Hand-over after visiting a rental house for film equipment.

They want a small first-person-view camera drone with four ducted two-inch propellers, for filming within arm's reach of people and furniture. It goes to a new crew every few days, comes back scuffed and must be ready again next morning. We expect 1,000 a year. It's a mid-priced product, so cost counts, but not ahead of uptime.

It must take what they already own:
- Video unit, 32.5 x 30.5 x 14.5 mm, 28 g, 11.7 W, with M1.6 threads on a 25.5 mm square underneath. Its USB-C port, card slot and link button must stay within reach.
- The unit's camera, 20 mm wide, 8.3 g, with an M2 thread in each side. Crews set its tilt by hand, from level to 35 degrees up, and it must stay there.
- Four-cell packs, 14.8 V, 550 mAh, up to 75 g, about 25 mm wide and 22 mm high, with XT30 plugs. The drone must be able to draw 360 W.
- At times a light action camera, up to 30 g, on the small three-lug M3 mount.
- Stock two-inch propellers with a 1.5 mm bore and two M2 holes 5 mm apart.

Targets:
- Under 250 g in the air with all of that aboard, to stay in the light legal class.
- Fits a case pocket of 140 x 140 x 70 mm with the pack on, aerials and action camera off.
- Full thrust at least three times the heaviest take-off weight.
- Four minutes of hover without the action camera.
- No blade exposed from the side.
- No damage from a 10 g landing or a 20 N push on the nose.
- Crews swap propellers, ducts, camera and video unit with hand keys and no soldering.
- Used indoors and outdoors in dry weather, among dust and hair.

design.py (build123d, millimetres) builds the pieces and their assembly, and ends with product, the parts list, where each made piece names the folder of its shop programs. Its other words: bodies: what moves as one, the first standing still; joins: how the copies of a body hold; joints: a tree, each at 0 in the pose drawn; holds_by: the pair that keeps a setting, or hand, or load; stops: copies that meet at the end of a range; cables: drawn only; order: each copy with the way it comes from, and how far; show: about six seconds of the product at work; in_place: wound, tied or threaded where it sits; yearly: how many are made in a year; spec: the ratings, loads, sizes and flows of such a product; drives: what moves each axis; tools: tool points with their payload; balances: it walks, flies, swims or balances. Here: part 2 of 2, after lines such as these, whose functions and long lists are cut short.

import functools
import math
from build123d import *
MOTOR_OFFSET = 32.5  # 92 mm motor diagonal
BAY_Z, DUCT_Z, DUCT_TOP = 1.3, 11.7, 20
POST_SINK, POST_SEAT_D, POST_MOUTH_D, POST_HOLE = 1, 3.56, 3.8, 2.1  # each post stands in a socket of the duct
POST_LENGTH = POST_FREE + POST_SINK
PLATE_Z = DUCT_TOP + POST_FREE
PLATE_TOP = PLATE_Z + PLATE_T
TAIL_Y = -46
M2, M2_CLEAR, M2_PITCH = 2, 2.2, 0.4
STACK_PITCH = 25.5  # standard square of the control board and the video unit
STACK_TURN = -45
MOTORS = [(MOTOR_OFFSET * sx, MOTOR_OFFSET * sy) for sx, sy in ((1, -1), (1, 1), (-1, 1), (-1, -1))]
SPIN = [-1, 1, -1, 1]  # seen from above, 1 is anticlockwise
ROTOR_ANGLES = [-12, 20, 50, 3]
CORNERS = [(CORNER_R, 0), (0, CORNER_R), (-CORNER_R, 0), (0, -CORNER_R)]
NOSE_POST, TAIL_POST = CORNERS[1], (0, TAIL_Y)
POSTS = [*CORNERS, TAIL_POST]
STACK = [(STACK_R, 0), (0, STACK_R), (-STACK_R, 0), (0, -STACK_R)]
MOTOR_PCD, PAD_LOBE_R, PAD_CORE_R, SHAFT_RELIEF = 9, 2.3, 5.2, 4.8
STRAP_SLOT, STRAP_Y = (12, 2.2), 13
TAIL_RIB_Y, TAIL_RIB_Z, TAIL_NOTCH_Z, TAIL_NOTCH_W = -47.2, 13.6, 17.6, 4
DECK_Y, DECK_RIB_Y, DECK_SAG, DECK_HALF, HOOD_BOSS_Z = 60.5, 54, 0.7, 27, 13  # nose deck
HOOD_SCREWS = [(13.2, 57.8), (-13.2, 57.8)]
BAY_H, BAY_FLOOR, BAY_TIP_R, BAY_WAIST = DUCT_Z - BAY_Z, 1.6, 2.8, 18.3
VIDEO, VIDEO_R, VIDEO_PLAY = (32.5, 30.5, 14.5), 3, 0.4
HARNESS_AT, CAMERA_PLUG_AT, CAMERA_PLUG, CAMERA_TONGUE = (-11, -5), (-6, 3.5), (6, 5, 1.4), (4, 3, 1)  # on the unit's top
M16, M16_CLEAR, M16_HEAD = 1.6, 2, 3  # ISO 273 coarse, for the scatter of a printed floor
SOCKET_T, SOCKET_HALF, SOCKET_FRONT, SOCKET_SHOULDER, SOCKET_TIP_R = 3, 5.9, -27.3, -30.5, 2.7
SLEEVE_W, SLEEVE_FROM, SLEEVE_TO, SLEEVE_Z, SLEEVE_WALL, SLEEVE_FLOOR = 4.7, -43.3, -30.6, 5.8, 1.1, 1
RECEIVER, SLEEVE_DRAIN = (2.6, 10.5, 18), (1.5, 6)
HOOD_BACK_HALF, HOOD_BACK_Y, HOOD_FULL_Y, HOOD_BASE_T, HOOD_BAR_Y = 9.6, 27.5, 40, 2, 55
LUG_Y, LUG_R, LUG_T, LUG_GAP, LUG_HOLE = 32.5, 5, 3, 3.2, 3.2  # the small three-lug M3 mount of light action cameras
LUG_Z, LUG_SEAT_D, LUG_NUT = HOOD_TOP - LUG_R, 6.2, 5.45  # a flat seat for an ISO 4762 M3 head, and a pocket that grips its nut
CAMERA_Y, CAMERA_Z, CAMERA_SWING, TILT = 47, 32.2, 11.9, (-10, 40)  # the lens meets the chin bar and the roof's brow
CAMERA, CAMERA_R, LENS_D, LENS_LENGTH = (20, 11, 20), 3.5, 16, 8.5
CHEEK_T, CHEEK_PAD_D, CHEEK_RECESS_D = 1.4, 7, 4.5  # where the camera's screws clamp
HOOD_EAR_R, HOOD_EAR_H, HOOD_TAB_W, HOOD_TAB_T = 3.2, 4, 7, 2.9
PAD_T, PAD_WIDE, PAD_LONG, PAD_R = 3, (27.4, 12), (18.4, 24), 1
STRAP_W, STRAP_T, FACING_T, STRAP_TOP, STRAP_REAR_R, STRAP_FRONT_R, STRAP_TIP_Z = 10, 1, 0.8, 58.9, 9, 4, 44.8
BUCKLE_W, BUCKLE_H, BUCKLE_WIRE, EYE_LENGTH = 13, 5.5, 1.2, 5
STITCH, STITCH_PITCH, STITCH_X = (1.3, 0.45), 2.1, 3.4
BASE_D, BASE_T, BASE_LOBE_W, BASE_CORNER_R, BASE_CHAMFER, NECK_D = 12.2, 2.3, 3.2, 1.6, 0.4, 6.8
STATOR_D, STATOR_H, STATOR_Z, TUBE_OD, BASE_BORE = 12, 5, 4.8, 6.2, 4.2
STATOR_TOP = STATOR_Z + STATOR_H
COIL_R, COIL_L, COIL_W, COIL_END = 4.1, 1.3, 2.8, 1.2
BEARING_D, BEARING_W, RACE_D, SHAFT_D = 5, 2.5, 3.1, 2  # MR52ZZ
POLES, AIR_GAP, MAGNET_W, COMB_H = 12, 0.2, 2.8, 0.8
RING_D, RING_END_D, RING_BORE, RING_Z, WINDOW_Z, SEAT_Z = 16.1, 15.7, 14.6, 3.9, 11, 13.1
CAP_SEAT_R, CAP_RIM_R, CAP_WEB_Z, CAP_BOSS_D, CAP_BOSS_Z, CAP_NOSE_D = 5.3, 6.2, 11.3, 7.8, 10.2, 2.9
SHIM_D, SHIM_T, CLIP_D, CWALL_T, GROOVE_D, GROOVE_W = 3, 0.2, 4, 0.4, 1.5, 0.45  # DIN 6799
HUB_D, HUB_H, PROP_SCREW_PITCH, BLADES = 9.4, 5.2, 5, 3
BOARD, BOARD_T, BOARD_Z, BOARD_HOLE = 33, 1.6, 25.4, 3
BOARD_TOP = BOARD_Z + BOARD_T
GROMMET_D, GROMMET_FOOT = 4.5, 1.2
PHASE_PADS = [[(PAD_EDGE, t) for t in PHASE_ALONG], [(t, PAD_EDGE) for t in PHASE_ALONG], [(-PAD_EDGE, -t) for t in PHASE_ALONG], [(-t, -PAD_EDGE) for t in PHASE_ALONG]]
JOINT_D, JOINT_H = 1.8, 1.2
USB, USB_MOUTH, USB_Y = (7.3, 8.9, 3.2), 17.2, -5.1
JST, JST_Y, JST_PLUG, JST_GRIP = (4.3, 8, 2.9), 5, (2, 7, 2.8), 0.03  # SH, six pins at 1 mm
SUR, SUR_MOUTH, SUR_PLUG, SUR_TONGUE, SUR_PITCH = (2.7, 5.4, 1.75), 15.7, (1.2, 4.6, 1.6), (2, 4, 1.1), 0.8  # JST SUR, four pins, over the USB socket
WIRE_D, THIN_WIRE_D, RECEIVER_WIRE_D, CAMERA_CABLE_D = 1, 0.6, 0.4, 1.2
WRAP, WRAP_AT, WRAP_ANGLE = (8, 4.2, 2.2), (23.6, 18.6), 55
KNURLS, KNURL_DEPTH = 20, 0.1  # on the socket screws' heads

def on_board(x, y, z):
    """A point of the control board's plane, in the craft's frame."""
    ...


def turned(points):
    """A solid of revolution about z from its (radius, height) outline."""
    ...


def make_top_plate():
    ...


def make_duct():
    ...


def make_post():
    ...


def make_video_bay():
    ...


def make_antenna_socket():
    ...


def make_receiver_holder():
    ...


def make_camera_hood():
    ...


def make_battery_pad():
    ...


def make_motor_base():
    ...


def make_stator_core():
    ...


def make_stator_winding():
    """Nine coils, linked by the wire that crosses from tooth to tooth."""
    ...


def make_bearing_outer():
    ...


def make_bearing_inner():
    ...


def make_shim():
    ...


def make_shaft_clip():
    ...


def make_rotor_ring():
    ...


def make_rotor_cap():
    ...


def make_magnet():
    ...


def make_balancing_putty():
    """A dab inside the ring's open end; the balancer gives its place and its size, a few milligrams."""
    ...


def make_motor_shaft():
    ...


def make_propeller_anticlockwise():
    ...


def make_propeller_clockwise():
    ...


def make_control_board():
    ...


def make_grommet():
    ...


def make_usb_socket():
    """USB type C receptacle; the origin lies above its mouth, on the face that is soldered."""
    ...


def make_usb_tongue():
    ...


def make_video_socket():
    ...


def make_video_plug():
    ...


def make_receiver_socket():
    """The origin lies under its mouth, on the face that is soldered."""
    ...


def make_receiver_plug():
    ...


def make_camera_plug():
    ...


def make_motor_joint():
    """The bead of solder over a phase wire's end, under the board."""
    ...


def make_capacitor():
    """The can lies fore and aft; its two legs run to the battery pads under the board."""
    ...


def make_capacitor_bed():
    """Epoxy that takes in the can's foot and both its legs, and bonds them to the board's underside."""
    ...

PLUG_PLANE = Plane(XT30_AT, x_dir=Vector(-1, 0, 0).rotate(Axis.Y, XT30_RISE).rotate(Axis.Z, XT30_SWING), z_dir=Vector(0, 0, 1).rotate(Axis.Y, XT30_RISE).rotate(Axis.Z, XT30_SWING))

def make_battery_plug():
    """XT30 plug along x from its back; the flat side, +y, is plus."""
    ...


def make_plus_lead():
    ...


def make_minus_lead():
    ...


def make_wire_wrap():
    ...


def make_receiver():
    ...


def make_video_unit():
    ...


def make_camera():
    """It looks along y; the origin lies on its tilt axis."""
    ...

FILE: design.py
# ================= Battery strap
BUCKLE_Y, BUCKLE_TOP = STRAP_Y + (STRAP_T + BUCKLE_WIRE) / 2, STRAP_TOP - STRAP_FRONT_R
RETURN_Y = 2 * BUCKLE_Y - STRAP_Y


def strap_line(points, radii):
    """A line with rounded corners, in the strap's side view."""
    line = Wire.make_polygon(points, close=False)
    for corner, radius in zip(points[1:-1], radii):
        line = line.fillet_2d(radius, [line.vertices().sort_by_distance(corner)[0]])
    return line


def strap_band(points, radii, thickness):
    """The side view of a band along such a line."""
    with BuildSketch() as band:
        left, right = (strap_line(points, radii).offset_2d(thickness / 2, side=side, closed=False) for side in (Side.LEFT, Side.RIGHT))
        ends = [sorted((w @ 0, w @ 1), key=lambda p: (p - Vector(points[0])).length) for w in (left, right)]
        add(Face(Wire([*left.edges(), *right.edges(), *[Edge.make_line(a, b) for a, b in zip(*ends)]])))
    return band.sketch


def strap_return(out):
    """The corners and radii of the free end, which lies back over the loop, at a distance out from its middle."""
    top = STRAP_TOP + STRAP_T + out
    return [(RETURN_Y + out, BUCKLE_TOP - 0.01), (RETURN_Y + out, top), (-STRAP_Y - STRAP_T - out, top), (-STRAP_Y - STRAP_T - out, STRAP_TIP_Z)], [STRAP_FRONT_R + STRAP_T + out, STRAP_REAR_R + STRAP_T + out]


def strap_tip():
    """What is cut away to round the strap's free end."""
    with BuildPart() as waste:
        with BuildSketch(Plane.XZ.offset(STRAP_Y + STRAP_T / 2)):
            with Locations((0, STRAP_TIP_Z + STRAP_W / 2)):
                Rectangle(STRAP_W + 2, STRAP_W, align=(Align.CENTER, Align.MAX))
                Circle(STRAP_W / 2, mode=Mode.SUBTRACT)
        extrude(amount=4 * STRAP_T)
    return waste.part


def make_strap():
    under, eye = PLATE_Z - STRAP_T / 2, BUCKLE_TOP - BUCKLE_H
    with BuildPart() as strap:
        with BuildSketch(Plane.YZ):
            add(strap_band([(STRAP_Y, eye), (STRAP_Y, under), (-STRAP_Y, under), (-STRAP_Y, STRAP_TOP), (STRAP_Y, STRAP_TOP), (STRAP_Y, BUCKLE_TOP - 0.01)], [1, 1, STRAP_REAR_R, STRAP_FRONT_R], STRAP_T))
            add(strap_band(*strap_return(0), STRAP_T))
            # The bights round the buckle's two bars
            with Locations((BUCKLE_Y, BUCKLE_TOP), (BUCKLE_Y, eye)):
                Circle(BUCKLE_WIRE / 2 + STRAP_T)
            Polygon((STRAP_Y, eye), (STRAP_Y, eye - EYE_LENGTH), (STRAP_Y + 1.5 * STRAP_T, eye - EYE_LENGTH), (RETURN_Y + STRAP_T / 2, eye), align=None)
            with Locations((BUCKLE_Y, BUCKLE_TOP), (BUCKLE_Y, eye)):
                Circle(BUCKLE_WIRE / 2 + 0.02, mode=Mode.SUBTRACT)
        extrude(amount=STRAP_W / 2, both=True)
        add(strap_tip(), mode=Mode.SUBTRACT)
    return strap.part


def make_strap_facing():
    out = (STRAP_T + FACING_T) / 2
    face_y, tip = STRAP_Y + 1.5 * STRAP_T + FACING_T, STRAP_TIP_Z + STRAP_W / 2
    with BuildPart() as facing:
        with BuildSketch(Plane.YZ):
            add(strap_band(*strap_return(out), FACING_T))
        extrude(amount=STRAP_W / 2, both=True)
        add(strap_tip(), mode=Mode.SUBTRACT)
        # The seam: a row of stitches along each edge and round the tip
        corners, radii = strap_return(out + FACING_T / 2)
        seam = strap_line([*corners[:-1], (-face_y, tip)], radii)
        count, stitches = int(seam.length / STITCH_PITCH), []
        for k in range(count):
            at, way = (Vector(0, v.X, v.Y) for v in (seam @ ((k + 0.5) / count), seam % ((k + 0.5) / count)))
            stitches += [Plane(at + (x, 0, 0), x_dir=way, z_dir=way.cross(Vector(1, 0, 0))) for x in (STITCH_X, -STITCH_X)]
        for angle in range(-162, 0, 36):
            spoke = Vector(STITCH_X, 0, 0).rotate(Axis.Y, -angle)
            stitches.append(Plane(Vector(0, -face_y, tip) + spoke, x_dir=spoke.cross(Vector(0, 1, 0)), z_dir=(0, -1, 0)))
        with Locations(*stitches):
            Box(*STITCH, FACING_T, mode=Mode.SUBTRACT)
    return facing.part


def make_strap_buckle():
    with BuildPart() as buckle:
        with BuildSketch(Plane.XZ, mode=Mode.PRIVATE) as loop:
            RectangleRounded(BUCKLE_W, BUCKLE_H, 1.6)
        path = loop.sketch.wire()
        with BuildSketch(Plane(path @ 0, z_dir=path % 0)):
            Circle(BUCKLE_WIRE / 2)
        sweep(path=path)
    return buckle.part


# ================= Standard parts
def make_socket_screw(length):
    """ISO 4762, M2, with a knurled head."""
    with BuildPart() as screw:
        add(turned([(0, -length), (0.75, -length), (1, 0.25 - length), (1, 0), (1.9, 0), (1.9, 1.8), (1.7, 2), (0, 2)]))
        with BuildSketch(Plane.XY.offset(2)):
            RegularPolygon(0.75, 6, major_radius=False)
        extrude(amount=-1.1, mode=Mode.SUBTRACT)
        with BuildSketch(Plane.XY.offset(0.3)):
            with PolarLocations(1.9 + KNURL_DEPTH, KNURLS):
                RegularPolygon(2 * KNURL_DEPTH, 4)
        extrude(amount=1.7, mode=Mode.SUBTRACT)
    return screw.part


def make_button_screw(length):
    """ISO 7380, M2."""
    with BuildPart() as screw:
        with BuildSketch(Plane.XZ):
            with BuildLine():
                Polyline((0.95, BAY_Z), (0, BAY_Z), (0, -length), (0.75, -length), (1, 0.25 - length), (1, 0), (1.75, 0), (1.75, 0.4))
                RadiusArc((1.75, 0.4), (0.95, BAY_Z), -1.6)
            make_face()
        revolve(axis=Axis.Z)
        with BuildSketch(Plane.XY.offset(BAY_Z)):
            RegularPolygon(0.65, 6, major_radius=False)
        extrude(amount=-0.9, mode=Mode.SUBTRACT)
    return screw.part


def make_countersunk_screw(length):
    """M1.6, with a hexagon socket; the origin lies in its head's face."""
    with BuildPart() as screw:
        add(turned([(0, -length), (M16 / 2, -length), (M16 / 2, (M16 - M16_HEAD) / 2 - 0.1), (M16_HEAD / 2, -0.1), (M16_HEAD / 2, 0), (0, 0)]))
        with BuildSketch():
            RegularPolygon(0.45, 6, major_radius=False)
        extrude(amount=-0.7, mode=Mode.SUBTRACT)
    return screw.part


def make_nut():
    """ISO 10511, M2, with a nylon insert."""
    with BuildPart() as nut:
        with BuildSketch():
            RegularPolygon(2, 6, major_radius=False)
        extrude(amount=1.6)
        add(turned([(1, 0), (2, 0), (2.35, 0.25), (2.35, 1.35), (2, 1.6), (1, 1.6)]), mode=Mode.INTERSECT)
        add(turned([(1, 1.6), (1.9, 1.6), (1.9, 1.9), (1.6, 2.2), (1, 2.2)]))
    return nut.part


# ================= Places
FLIP = Rot(180, 0, 0)
STATORS = [Pos(x, y, PLATE_Z) * FLIP for x, y in MOTORS]
ROTORS = [place * Rot(0, 0, angle) for place, angle in zip(STATORS, ROTOR_ANGLES)]
PROPS = [place * Pos(0, 0, SEAT_Z + HUB_H) * FLIP for place in ROTORS]
BEARINGS = (Pos(0, 0, 0), Pos(0, 0, STATOR_TOP - BEARING_W))
BOARD_PLACE = Pos(0, 0, BOARD_Z) * Rot(0, 0, STACK_TURN)
UNIT_TOP = BAY_Z + BAY_FLOOR + VIDEO[2]
UNIT_LID = Pos(0, 0, UNIT_TOP) * Rot(0, 0, STACK_TURN)
VIDEO_PLUGS = [BOARD_PLACE * Pos(-BOARD / 2 + 0.5, JST_Y), UNIT_LID * Pos(HARNESS_AT) * Rot(0, 90, 0) * Pos(0, 0, JST[2] / 2)]
WRAPS = [Pos(math.copysign(WRAP_AT[0], x), math.copysign(WRAP_AT[1], y), PLATE_Z) * Rot(0, 0, math.copysign(WRAP_ANGLE if x > 0 else 180 - WRAP_ANGLE, y)) for x, y in MOTORS]
RECEIVER_AT = (0, (SLEEVE_FROM + SLEEVE_TO) / 2, SLEEVE_Z + SLEEVE_FLOOR)
CHEEKS = [Pos(side * (CAMERA[0] / 2 + CHEEK_T), CAMERA_Y, CAMERA_Z) * Rot(0, side * 90, 0) for side in (1, -1)]
MOTOR_SCREW, MOUNT_SCREW, LONG_SCREW, BAY_SCREW, CAMERA_SCREW, VIDEO_SCREW = 4, 8, 12, 22, 4, 4  # the socket screws' three lengths differ by 4, so that none is mistaken for another

if __name__ == "__main__":
    nut, magnet, long_screw, mount_screw = make_nut(), make_magnet(), make_socket_screw(LONG_SCREW), make_socket_screw(MOUNT_SCREW)
    base, core, winding, outer, inner = make_motor_base(), make_stator_core(), make_stator_winding(), make_bearing_outer(), make_bearing_inner()
    ring, cap, shaft, shim, clip = make_rotor_ring(), make_rotor_cap(), make_motor_shaft(), make_shim(), make_shaft_clip()
    clockwise, anticlockwise, post, grommet, wrap = make_propeller_clockwise(), make_propeller_anticlockwise(), make_post(), make_grommet(), make_wire_wrap()
    motor_screw, putty, bead, video_plug = make_socket_screw(MOTOR_SCREW), make_balancing_putty(), make_motor_joint(), make_video_plug()
    bay_screw, camera_screw, video_screw = make_button_screw(BAY_SCREW), make_button_screw(CAMERA_SCREW), make_countersunk_screw(VIDEO_SCREW)
    assembly = Compound(children=[
        Pos(0, 0, PLATE_Z) * make_top_plate(),  # Top plate-1
        Pos(0, 0, 0) * make_duct(),  # Duct-1
        *[Pos(x, y, DUCT_TOP - POST_SINK) * post for x, y in POSTS],  # Post
        Pos(0, 0, BAY_Z) * make_video_bay(),  # Video bay-1
        Pos(0, 0, PLATE_TOP) * make_antenna_socket(),  # Antenna socket-1
        Pos(0, 0, 0) * make_receiver_holder(),  # Receiver holder-1
        Pos(0, 0, 0) * make_camera_hood(),  # Camera hood-1
        Pos(0, 0, PLATE_TOP) * make_battery_pad(),  # Battery pad-1
        Pos(0, 0, 0) * make_strap(),  # Battery strap-1
        Pos(0, 0, 0) * make_strap_facing(),  # Strap facing-1
        Pos(0, BUCKLE_Y, BUCKLE_TOP - BUCKLE_H / 2) * make_strap_buckle(),  # Strap buckle-1
        *[place * base for place in STATORS],  # Motor base
        *[place * core for place in STATORS],  # Stator core
        *[place * winding for place in STATORS],  # Stator winding
        *[place * seat * outer for place in STATORS for seat in BEARINGS],  # Bearing outer ring
        *[place * seat * inner for place in ROTORS for seat in BEARINGS],  # Bearing inner ring
        *[place * ring for place in ROTORS],  # Rotor ring
        *[place * cap for place in ROTORS],  # Rotor cap
        *[place * Rot(0, 0, 360 / POLES * k) * magnet for place in ROTORS for k in range(POLES)],  # Magnet
        *[place * putty for place in ROTORS],  # Balancing putty
        *[place * shaft for place in ROTORS],  # Motor shaft
        *[place * Pos(0, 0, -SHIM_T) * shim for place in ROTORS],  # Shim
        *[place * Pos(0, 0, -SHIM_T - CWALL_T) * clip for place in STATORS],  # Shaft clip
        *[place * clockwise for place in PROPS[0::2]],  # Clockwise propeller
        *[place * anticlockwise for place in PROPS[1::2]],  # Anticlockwise propeller
        *[place * Pos(side * PROP_SCREW_PITCH / 2, 0, SEAT_Z + HUB_H) * mount_screw for place in ROTORS for side in (1, -1)],  # Propeller screw
        *[Pos(x, y, PLATE_TOP) * hole * motor_screw for x, y in MOTORS for hole in PolarLocations(MOTOR_PCD / 2, 4)],  # Motor screw
        BOARD_PLACE * make_control_board(),  # Control board-1
        *[Pos(x, y, BOARD_Z) * grommet for x, y in STACK],  # Grommet
        BOARD_PLACE * Pos(USB_MOUTH, USB_Y) * make_usb_socket(),  # USB socket-1
        BOARD_PLACE * Pos(USB_MOUTH, USB_Y) * make_usb_tongue(),  # USB tongue-1
        BOARD_PLACE * Pos(-BOARD / 2 + 0.5, JST_Y) * make_video_socket(),  # Video socket-1
        *[place * video_plug for place in VIDEO_PLUGS],  # Video plug
        BOARD_PLACE * Pos(SUR_MOUTH, USB_Y, BOARD_T) * make_receiver_socket(),  # Receiver socket-1
        BOARD_PLACE * Pos(SUR_MOUTH, USB_Y, BOARD_T) * make_receiver_plug(),  # Receiver plug-1
        UNIT_LID * Pos(CAMERA_PLUG_AT) * make_camera_plug(),  # Camera plug-1
        *[BOARD_PLACE * Pos(pad) * bead for pads in PHASE_PADS for pad in pads],  # Motor joint
        Pos(0, 0, 0) * make_capacitor(),  # Capacitor-1
        Pos(0, 0, 0) * make_capacitor_bed(),  # Capacitor bed-1
        Pos(0, 0, 0) * make_plus_lead(),  # Plus lead-1
        Pos(0, 0, 0) * make_minus_lead(),  # Minus lead-1
        PLUG_PLANE.location * make_battery_plug(),  # Battery plug-1
        *[place * wrap for place in WRAPS],  # Wire wrap
        Pos(RECEIVER_AT) * make_receiver(),  # Receiver-1
        Pos(0, 0, BAY_Z + BAY_FLOOR) * Rot(0, 0, STACK_TURN) * make_video_unit(),  # Video unit-1
        Pos(0, CAMERA_Y, CAMERA_Z) * make_camera(),  # Camera-1
        *[Pos(x, y, PLATE_TOP) * mount_screw for x, y in CORNERS if (x, y) != NOSE_POST],  # Post screw
        Pos(0, TAIL_Y, PLATE_TOP + SOCKET_T) * mount_screw,  # Socket screw-1
        Pos(*NOSE_POST, PLATE_TOP + HOOD_TAB_T) * mount_screw,  # Nose screw-1
        *[Pos(x, y, PLATE_TOP) * long_screw for x, y in STACK],  # Board screw
        Pos(0, TAIL_Y, TAIL_RIB_Z) * FLIP * long_screw,  # Tail screw-1
        *[Pos(x, y, HOOD_BOSS_Z) * FLIP * long_screw for x, y in HOOD_SCREWS],  # Hood screw
        *[Pos(x, y, BAY_Z) * FLIP * bay_screw for x, y in CORNERS],  # Bay screw
        *[place * camera_screw for place in CHEEKS],  # Camera screw
        *[Pos(x, y, BAY_Z) * FLIP * video_screw for x, y in STACK],  # Video screw
        *[Pos(x, y, BOARD_Z - GROMMET_FOOT) * FLIP * nut for x, y in STACK],  # Board nut
        *[Pos(x, y, DUCT_TOP + HOOD_BASE_T) * nut for x, y in HOOD_SCREWS],  # Hood nut
    ])


def copies(name, first, count=1):
    return [f"{name}-{k}" for k in range(first, first + count)]


def of_motor(name, motor, each=1):
    """The copies of a piece that belong to motor 0 to 3."""
    return copies(name, motor * each + 1, each)


def thread(male, start, end, d=M2, pitch=M2_PITCH):
    return {"male": male, "d": d, "pitch": pitch, "from": list(start), "to": list(end)}


def phase_wire(motor, k):
    """From the winding, through the wrap under the arm, to its joint on the board's open underside."""
    x, y = MOTORS[motor]
    place = lambda u, v, z: [math.copysign(1, x) * u, math.copysign(1, y) * v, z]
    side, along = (1 - k) * (WIRE_D + 0.1), Vector(-1, 0).rotate(Axis.Z, WRAP_ANGLE)
    diagonal = lambda r, z: place(MOTOR_OFFSET - (r + side) / math.sqrt(2), MOTOR_OFFSET - (r - side) / math.sqrt(2), z)
    wrapped = lambda s: place(WRAP_AT[0] + s * along.X + side * along.Y, WRAP_AT[1] + s * along.Y - side * along.X, PLATE_Z - WRAP[2] / 2)
    way, inward = place(along.X, along.Y, 0), Vector(place(-1, -1, 0)).normalized()
    joint = Vector(on_board(*PHASE_PADS[motor][k], BOARD_Z - JOINT_H / 2))
    return [["frame", diagonal(COIL_R + 0.5, PLATE_Z - STATOR_Z + COIL_END + 0.3), place(-1, -1, 0.5)], ["frame", diagonal(7, PLATE_Z - 2.3), place(-0.7, -1, 0.35)],
            ["frame", wrapped(-WRAP[0] / 2), way], ["frame", wrapped(WRAP[0] / 2), way], *[["frame", list(joint - inward * short), list(inward)] for short in (JOINT_D, JOINT_D / 2)]]


def over_unit(stops):
    """A cable's points, from places and ways along the board's axes."""
    return [["frame", list(on_board(*at)), list(on_board(*way))] for at, way in stops]


def video_wire(k):
    """From the board's plug to the unit's, about 65 long: its loop lets the bay hang 30 below its place, where fingers reach the plug."""
    x, y, z, r, turn = -BOARD / 2 + 0.5 - JST_PLUG[0], JST_Y + k - 2.5, BOARD_Z - JST[2] / 2, 3 * THIN_WIRE_D, 6
    top = UNIT_TOP + JST_PLUG[0]
    return over_unit([((x, y, z), (-1, 0, 0)), ((x - r, y, z - r), (0, 0, -1)), ((x, y, z - 2 * r), (1, 0, 0)), ((turn, y, z - 2 * r), (1, 0, 0)), ((turn + y, 0, z - 2 * r), (0, -1, 0)),
                      ((turn, -y, z - 2 * r), (-1, 0, 0)), ((HARNESS_AT[0] + r, -y, top + r), (-1, 0, 0)), ((HARNESS_AT[0], -y, top), (0, 0, -1))])


def camera_cable():
    """From the camera, past the nose post, to its plug, about 95 long: the spare length lies in a loop on the unit."""
    z, (x, y), side, r = UNIT_TOP + CAMERA_PLUG[2] / 2, CAMERA_PLUG_AT, 11.5, 5.5
    return [["camera", [4, CAMERA_Y - CAMERA[1] / 2, CAMERA_Z - 2], [0, -1, -0.5]], ["frame", [4.2, 30, DUCT_TOP + 2.5], [0, -1, -0.1]], ["frame", [4.2, 19, DUCT_TOP + 1], [0, -1, -0.2]],
            *over_unit([((0, side, z), (1, 0, 0)), ((side - r, side, z), (1, 0, 0)), ((side, side - r, z), (0, -1, 0)), ((side, r - side, z), (0, -1, 0)), ((side - r, -side, z), (-1, 0, 0)),
                        ((x + r, -side, z), (-1, 0, 0)), ((x, r - side, z), (0, 1, 0)), ((x, y - CAMERA_PLUG[1] / 2, z), (0, 1, 0))])]


def receiver_wire(k):
    """From the receiver, through the notch in its sleeve and round the rear post, to its plug."""
    z, across = BOARD_TOP - 0.2 + SUR_PITCH * k, SUR_PITCH * (k - 1.5)
    return [["frame", [0, SLEEVE_TO - 4 - k, RECEIVER_AT[2] + RECEIVER[2]], [0, 0, 1]], ["frame", [0, SLEEVE_TO, z], [0, 1, 0]], ["frame", [3, SLEEVE_TO + 2.6, z], [1, 0.3, 0]],
            ["frame", [10 + across, -20.5, BOARD_TOP + SUR[2] / 2], [0, 1, 0]], *over_unit([((SUR_MOUTH + SUR_PLUG[0], USB_Y + across, BOARD_TOP + SUR[2] / 2), (-1, 0, 0))])]


PROPELLERS = ["Clockwise propeller-1", "Anticlockwise propeller-1", "Clockwise propeller-2", "Anticlockwise propeller-2"]
ROTOR_NAMES = ["rear right rotor", "front right rotor", "front left rotor", "rear left rotor"]
ABOVE, BELOW = [0, 0, 1], [0, 0, -1]
LEAD_PATH = [[0, -3.5, -1], [4, 0.5, -4], [8.5, 1, -6], [5.5, 1.5, -4], [3, 2, -4], [0, 0, -6]]


def motor_steps(m):
    one = lambda name: of_motor(name, m)
    outer, inner, magnets = of_motor("Bearing outer ring", m, 2), of_motor("Bearing inner ring", m, 2), of_motor("Magnet", m, POLES)
    return [
        {"group": f"bell {m + 1}", "steps": [{"put": one("Rotor ring")}, {"put": one("Rotor cap"), "from": ABOVE, "travel": 12}, {"put": one("Motor shaft"), "from": BELOW, "travel": 18},
                                             {"put": magnets, "from": ABOVE, "travel": 18},
                                             # The cured bell is spun on a balancer and trimmed to grade G6.3, 0.005 g mm
                                             {"put": one("Balancing putty"), "in_place": "poured"}]},
        {"group": f"motor {m + 1}", "steps": [{"put": one("Motor base")}, {"put": [outer[0], inner[0]], "from": ABOVE, "travel": 5}, {"put": [outer[1], inner[1]], "from": BELOW, "travel": 5},
                                              {"put": one("Stator core") + one("Stator winding"), "from": BELOW, "travel": 10}, {"put": [f"@bell {m + 1}"], "from": BELOW, "travel": 15},
                                              {"put": one("Shim"), "from": ABOVE, "travel": 4}, {"put": one("Shaft clip"), "from": [-1, 0, 0], "travel": 10}]}]


STATOR = "wound motor stator 1205, 9 teeth, star, 5500 KV, 16.8 V 12 A"
BEARING = "ball bearing MR52ZZ, 2 x 5 x 2.5"
STRAP = "battery strap 10 x 160, hook and loop, with stitched facing and wire buckle"
USB_C = "USB-C receptacle, 16 pins"
product = {
    "name": "Two-inch ducted pusher FPV quadcopter, 4S",
    "yearly": 1000,
    "balances": True,
    "pieces": {
        "Top plate": {"folder": "top_plate", "material": "aluminium 7075-T6", "finish": "black anodised"},
        "Duct": {"folder": "duct", "material": "PC", "finish": "#b4b1ad translucent plastic"},
        "Post": {"folder": "post", "material": "aluminium 6061-T6", "finish": "dark grey anodised", "threads": [thread(False, (0, 0, 0), (0, 0, POST_LENGTH))]},
        "Video bay": {"folder": "video_bay", "material": "PA12", "finish": "#2e2d2e plastic"},
        "Antenna socket": {"folder": "antenna_socket", "material": "TPU", "finish": "black plastic"},
        "Receiver holder": {"folder": "receiver_holder", "material": "TPU", "finish": "black plastic"},
        "Camera hood": {"folder": "camera_hood", "material": "TPU", "finish": "black plastic"},
        "Battery pad": {"folder": "battery_pad", "material": "silicone", "finish": "#e2e2e0 plastic"},
        "Motor base": {"folder": "motor_base", "material": "aluminium 6061-T6", "finish": "dark grey anodised",
                       "threads": [thread(False, hole.position, hole.position + (0, 0, BASE_T)) for hole in PolarLocations(MOTOR_PCD / 2, 4)]},
        "Rotor ring": {"folder": "rotor_ring", "material": "free-cutting steel 11SMnPb30", "finish": "#77777a nickel"},
        "Rotor cap": {"folder": "rotor_cap", "material": "aluminium 6061-T6", "finish": "red anodised",
                      "threads": [thread(False, (x, 0, SEAT_Z), (x, 0, CAP_BOSS_Z)) for x in (PROP_SCREW_PITCH / 2, -PROP_SCREW_PITCH / 2)]},
        "Motor shaft": {"folder": "motor_shaft", "material": "stainless steel 420", "finish": "stainless steel"},
        **{f"{hand} propeller": {"bought": f"stock 2 inch three-blade propeller, {hand.lower()}, balanced, 1.5 bore and two M2 holes 5 apart", "material": "PC", "finish": "#e4e4e0 translucent plastic", "grams": 0.7}
           for hand in ("Clockwise", "Anticlockwise")},
        "Control board": {"folder": "control_board", "material": "FR4", "finish": "black plastic"},
        "Battery strap": {"bought": STRAP, "material": "fabric", "finish": "black fabric", "grams": 1.0},
        "Strap facing": {"bought": STRAP, "material": "leather", "finish": "#3a3a3b plastic", "grams": 0.3},
        "Strap buckle": {"bought": STRAP, "material": "steel", "finish": "blackened steel", "grams": 0.3},
        "Stator core": {"bought": STATOR, "material": "electrical steel", "finish": "blackened steel", "grams": 1.7},
        "Stator winding": {"bought": STATOR, "material": "copper", "finish": "#b5472c copper", "grams": 0.7},
        "Bearing outer ring": {"bought": BEARING, "material": "bearing steel 100Cr6", "finish": "steel", "grams": 0.13},
        "Bearing inner ring": {"bought": BEARING, "material": "bearing steel 100Cr6", "finish": "steel", "grams": 0.06},
        "Magnet": {"bought": "neodymium arc magnet N52H, 2.8 x 5 x 1.1", "material": "neodymium", "finish": "nickel", "grams": 0.11},
        "Balancing putty": {"bought": "filled epoxy resin for balancing", "material": "epoxy resin", "finish": "#5c6b80 plastic", "grams": 0.002},
        "Shim": {"bought": "brass shim washer 2 x 3 x 0.2", "material": "brass", "finish": "brass"},  # picked from 0.1 to 0.3 to set the rotor's end play
        "Shaft clip": {"bought": "DIN6799 1.5"},
        "Grommet": {"bought": "silicone damping grommet M2 for a 3 mm hole", "material": "silicone", "finish": "#3c4448 plastic", "grams": 0.07},
        "USB socket": {"bought": USB_C, "material": "stainless steel 304", "finish": "stainless steel", "grams": 0.5},
        "USB tongue": {"bought": USB_C, "material": "PA6", "finish": "black plastic", "grams": 0.1},
        "Video socket": {"bought": "JST SH socket, 6 pins at 1.0, side entry", "material": "PA6", "finish": "white plastic", "grams": 0.1},

        "Video plug": {"bought": "JST SH plug, 6 pins at 1.0, keyed", "material": "PA6", "finish": "white plastic", "grams": 0.05},
        "Receiver socket": {"bought": "JST SUR socket, 4 pins at 0.8, side entry", "material": "PA6", "finish": "black plastic", "grams": 0.03},
        "Receiver plug": {"bought": "JST SUR plug, 4 pins at 0.8, keyed", "material": "PA6", "finish": "black plastic", "grams": 0.02},
        "Camera plug": {"bought": "micro-coaxial plug of the camera's cable, keyed", "material": "PA6", "finish": "black plastic", "grams": 0.05},
        "Motor joint": {"bought": "lead-free solder SAC305", "material": "tin", "finish": "tin", "grams": 0.02},
        "Capacitor bed": {"bought": "black epoxy resin for potting", "material": "epoxy resin", "finish": "black plastic", "grams": 0.2},
        "Capacitor": {"bought": "polymer capacitor 220 uF 25 V, 6.3 x 8, leaded", "material": "aluminium", "finish": "aluminium", "grams": 0.45},
        "Plus lead": {"bought": "silicone lead 17 AWG, red, with shrink sleeve", "material": "silicone", "finish": "#c8202a plastic", "grams": 0.7},
        "Minus lead": {"bought": "silicone lead 17 AWG, black, with shrink sleeve", "material": "silicone", "finish": "black plastic", "grams": 0.7},
        "Battery plug": {"bought": "XT30 battery plug, male, 30 A, 40 A peak", "material": "PA6 with brass pins", "finish": "#e0a828 plastic", "grams": 0.9},
        "Wire wrap": {"bought": "adhesive cloth sleeve 3 mm", "material": "fabric", "finish": "black fabric", "grams": 0.03},
        "Receiver": {"bought": "2.4 GHz radio receiver with ceramic antenna, 5 V 0.1 A", "material": "FR4", "finish": "black plastic", "grams": 0.7},
        # Video unit and camera are the owner's payload
        "Video unit": {"bought": "digital HD video unit 32.5 x 30.5 x 14.5, 7.4 to 26.4 V, 11.7 W", "material": "aluminium", "finish": "dark grey anodised", "grams": 28,
                       "threads": [thread(False, hole.position, hole.position + (0, 0, 4), M16, 0.35) for hole in GridLocations(STACK_PITCH, STACK_PITCH, 2, 2)]},
        "Camera": {"bought": "HD camera module 20 x 20 x 19.5", "material": "aluminium", "finish": "black plastic", "grams": 8.3,
                   "threads": [thread(False, (side * CAMERA[0] / 2, 0, 0), (side * (CAMERA[0] / 2 - 3.5), 0, 0)) for side in (1, -1)]},
        # Every screw that goes into a tapped hole carries a dry nylon patch, since liquid thread lock crazes polycarbonate; the others have lock nuts.
        # Those that clamp plastic are seated with 0.03 N m: 75 N, under 15 MPa at their heads and at the posts' ends
        "Motor screw": {"bought": f"ISO4762 M2x{MOTOR_SCREW}", "finish": "#86847f nickel"},
        **{name: {"bought": f"ISO4762 M2x{MOUNT_SCREW}", "finish": "#86847f nickel"} for name in ("Post screw", "Socket screw", "Nose screw", "Propeller screw")},
        **{name: {"bought": f"ISO4762 M2x{LONG_SCREW}", "finish": "#86847f nickel"} for name in ("Board screw", "Hood screw", "Tail screw")},
        **{name: {"bought": f"button head socket screw M2 x {length}, with a nylon patch", "material": "steel", "finish": "#86847f nickel", "grams": grams, "threads": [thread(True, (0, 0, 0), (0, 0, -length))]}
           for name, length, grams in (("Bay screw", BAY_SCREW, 0.48), ("Camera screw", CAMERA_SCREW, 0.14))},
        "Video screw": {"bought": f"countersunk socket screw M1.6 x {VIDEO_SCREW}", "material": "steel", "finish": "blackened steel", "grams": 0.07, "threads": [thread(True, (0, 0, -0.8), (0, 0, -VIDEO_SCREW), M16, 0.35)]},
        **{name: {"bought": "ISO10511 M2", "finish": "blackened steel"} for name in ("Board nut", "Hood nut")},
    },
    "bodies": {
        "frame": ["Top plate-1"],
        **{name: [PROPELLERS[m], *[c for piece, each in (("Rotor ring", 1), ("Rotor cap", 1), ("Motor shaft", 1), ("Shim", 1), ("Shaft clip", 1), ("Magnet", POLES), ("Balancing putty", 1), ("Bearing inner ring", 2), ("Propeller screw", 2)) for c in of_motor(piece, m, each)]]
           for m, name in enumerate(ROTOR_NAMES)},
        "camera": ["Camera-1", *copies("Camera screw", 1, 2)],
    },
    "joins": [
        # The bearings' inner rings are a light push fit on the shaft, between the cap's nose and the shim
        *[[c, f"{host}-{m + 1}", how] for m in range(4) for piece, each, host, how in (
            ("Bearing outer ring", 2, "Motor base", "press"), ("Stator core", 1, "Motor base", "glue"), ("Magnet", POLES, "Rotor ring", "glue"), ("Rotor cap", 1, "Rotor ring", "press"), ("Balancing putty", 1, "Rotor ring", "glue"),
            ("Motor shaft", 1, "Rotor cap", "press"), ("Bearing inner ring", 2, "Motor shaft", "press"), ("Shaft clip", 1, "Motor shaft", "snap")) for c in of_motor(piece, m, each)],
        # The pad is self-adhesive, and the wraps are cloth tape that holds the phase wires to the arms
        *[[c, "Top plate-1", "glue"] for c in ("Battery pad-1", *copies("Wire wrap", 1, 4))],
        *[[c, "Control board-1", "solder"] for c in ("USB socket-1", "Video socket-1", "Receiver socket-1", "Capacitor-1", "Plus lead-1", "Minus lead-1", *copies("Motor joint", 1, 12))],
        *[["Capacitor bed-1", c, "glue"] for c in ("Capacitor-1", "Control board-1")],
        *[[c, "Battery plug-1", "solder"] for c in ("Plus lead-1", "Minus lead-1")],
        # The plugs have friction locks that fingers pull apart
        *[[*pair, "press"] for pair in (("Video plug-1", "Video socket-1"), ("Video plug-2", "Video unit-1"), ("Camera plug-1", "Video unit-1"), ("Receiver plug-1", "Receiver socket-1"))],
        *[[c, "Receiver holder-1", "press"] for c in ("Receiver-1", "Post-5")],
        ["Strap facing-1", "Battery strap-1", "sew"],
        ["Battery strap-1", "Top plate-1", "tie"],  # looped through two slots and its buckle, and shut by hook and loop
    ],
    "joints": [
        *[{"name": name, "type": "hinge", "on": "frame", "moves": name, "at": [*MOTORS[m], PLATE_Z - STATOR_Z], "axis": [0, 0, SPIN[m]]} for m, name in enumerate(ROTOR_NAMES)],
        {"name": "camera tilt", "type": "hinge", "on": "frame", "moves": "camera", "at": [0, CAMERA_Y, CAMERA_Z], "axis": [1, 0, 0], "range": list(TILT), "holds_by": ["Camera screw-1", "Camera hood-1"]},
    ],
    "stops": [{"joint": "camera tilt", "at": angle, "between": ["Camera-1", "Camera hood-1"]} for angle in TILT],
    # 1.74 mN m an ampere: 6 A rated, 10 A peak; 60,000 rpm under load. With its battery the craft hovers at about half that speed, on 2.5 A a motor
    "drives": [{"joint": name, "by": [f"Stator core-{m + 1}", f"Rotor ring-{m + 1}"], "rated": 0.010, "peak": 0.017, "speed": 360000} for m, name in enumerate(ROTOR_NAMES)],
    "tools": [{"on": "Battery pad-1", "at": [0, 0, PLATE_TOP + PAD_T], "payload_kg": 0.075}, {"on": "Camera hood-1", "at": [0, LUG_Y, LUG_Z], "payload_kg": 0.03}],
    # Battery rail: 14.8 V (16.8 V full) from the XT30 plug over the two leads, 24 A rated and 40 A for seconds; the capacitor lies across it.
    #   Each motor: its own processor, gate driver and six transistors (30 V, 3.6 milliohm) on the board, three phase wires, 10 A peak; no brake or encoder.
    #   The video unit: a branch of its own behind a 2 A fuse and a surge diode, over the six-wire harness, 0.8 A (0.9 A on an empty pack) on a 1 A contact.
    #   The camera hangs on the video unit, by its own cable and plug.
    # 9 V 0.1 A from a regulator: the four gate drivers and nothing else, about 10 mA.
    # 5 V 1 A from the converter, a quarter of it used, or from USB, each through a diode of its own (4.6 V behind them): the receiver over four wires and a plug. 3.3 V 0.5 A from that: processors, inertial sensor and log memory.
    # USB: a TVS array at the socket guards both data lines.
    # The battery and the video antenna are the owner's; the antenna's cable goes down through the socket and the plate's slot. The motors have no fuse.
    # Stop: the radio's arming switch, or a lost link, turns all gates off; the plug isolates the craft.
    "cables": [
        *[{"d": WIRE_D, "finish": "black rubber", "through": phase_wire(m, k)} for m in range(4) for k in range(3)],
        *[{"d": THIN_WIRE_D, "finish": f"{colour} plastic", "through": video_wire(k)} for k, colour in enumerate(("red", "black", "grey", "grey", "black", "brown"))],
        *[{"d": RECEIVER_WIRE_D, "finish": f"{colour} plastic", "through": receiver_wire(k)} for k, colour in enumerate(("black", "red", "grey", "brown"))],
        {"d": CAMERA_CABLE_D, "finish": "black rubber", "through": camera_cable()},
    ],
    "order": [
        *[step for m in range(4) for step in motor_steps(m)],
        # The battery leads are soldered on the bench, with both faces of the board open; the capacitor follows them
        {"group": "electronics", "steps": [
            {"put": ["Control board-1"]},
            {"put": ["USB socket-1", "USB tongue-1"], "from": BELOW, "travel": 6},
            {"put": ["Video socket-1"], "from": BELOW, "travel": 8},
            {"put": ["Receiver socket-1"], "from": ABOVE, "travel": 6},
            *[{"put": [lead], "from": ABOVE, "travel": 8} for lead in ("Minus lead-1", "Plus lead-1")],
            {"put": ["Capacitor-1"], "from": BELOW, "travel": 8},
            {"put": ["Capacitor bed-1"], "in_place": "poured"},
            {"put": ["Video plug-1"], "from": list(on_board(-1, 0, 0)), "travel": 6},
            {"put": copies("Grommet", 1, 4), "from": ABOVE, "travel": 8}]},
        {"group": "tail", "steps": [{"put": ["Receiver holder-1"]}, {"put": ["Receiver-1"], "from": ABOVE, "travel": 26}]},
        {"group": "nose", "steps": [{"put": ["Camera hood-1"]}, *[{"put": [f"Hood nut-{k}"], "from": [side, 0, 0], "travel": 8} for k, side in ((1, 1), (2, -1))]]},
        # The harness and the camera's cable hang down through the duct's middle, and are plugged in while the bay is still below it
        {"group": "bay", "steps": [{"put": ["Video bay-1"]}, {"put": ["Video unit-1"], "from": ABOVE, "travel": 12}, {"put": copies("Video screw", 1, 4), "from": BELOW, "travel": 6},
                                   {"put": ["Video plug-2", "Camera plug-1"], "from": ABOVE, "travel": 6}]},
        {"put": ["Top plate-1"]},
        *[{"put": [f"@motor {m + 1}"], "from": BELOW, "travel": 10} for m in range(4)],
        {"put": copies("Motor screw", 1, 16), "from": ABOVE, "travel": 8},
        {"put": copies("Wire wrap", 1, 4), "from": BELOW, "travel": 16},
        # The leads go ahead of the board, through the rear left arm's window
        {"put": ["@electronics"], "path": LEAD_PATH},
        {"put": copies("Board screw", 1, 4), "from": ABOVE, "travel": 14},
        {"put": copies("Board nut", 1, 4), "from": BELOW, "travel": 14},
        {"put": copies("Motor joint", 1, 12), "from": BELOW, "travel": 6},
        {"put": ["Battery plug-1"], "from": list(PLUG_PLANE.x_dir), "travel": 10},
        {"put": ["Battery pad-1"], "from": ABOVE, "travel": 6},
        {"put": ["Battery strap-1", "Strap facing-1", "Strap buckle-1"], "in_place": "threaded"},
        {"put": copies("Post", 1, 5), "from": BELOW, "travel": 18},
        {"put": ["Antenna socket-1"], "from": ABOVE, "travel": 30},
        {"put": ["@nose"], "from": [0, 1, 0], "travel": 40},
        {"put": [*copies("Post screw", 1, 3), "Socket screw-1", "Nose screw-1"], "from": ABOVE, "travel": 14},
        {"put": ["@tail"], "from": BELOW, "travel": 20},
        {"put": ["Receiver plug-1"], "from": list(on_board(1, 0, 0)), "travel": 6},
        {"put": ["Duct-1"], "from": BELOW, "travel": 20},
        {"put": ["Tail screw-1"], "from": BELOW, "travel": 20},
        {"put": copies("Hood screw", 1, 2), "from": BELOW, "travel": 16},
        {"put": ["Camera-1"], "from": [0, 1, 0], "travel": 24},
        *[{"put": [f"Camera screw-{k}"], "from": [side, 0, 0], "travel": 8} for k, side in ((1, 1), (2, -1))],
        {"put": ["@bay"], "from": BELOW, "travel": 20},
        {"put": copies("Bay screw", 1, 4), "from": BELOW, "travel": 26},
        {"put": PROPELLERS, "from": BELOW, "travel": 16},
        {"put": copies("Propeller screw", 1, 8), "from": BELOW, "travel": 16},
    ],
    "show": [
        {"move": {"camera tilt": 30}, "seconds": 1},
        {"move": {name: 540 for name in ROTOR_NAMES}, "seconds": 1.2},
        {"move": {name: 4320 for name in ROTOR_NAMES}, "seconds": 3.8, "steady": True},
    ],
    # Loads: each motor's full thrust, the battery in a landing at 10 g, and a bump on the camera hood.
    "spec": {"grams": 119, "size": [125, 127, 61], "volts": 14.8, "watts": 360,
             "loads": [*[{"on": c, "newtons": 2.5, "way": ABOVE} for c in copies("Motor base", 1, 4)], {"on": "Battery pad-1", "newtons": 7.5, "way": BELOW},
                       {"on": "Camera hood-1", "newtons": 20, "way": [0, -1, 0]}]},
}
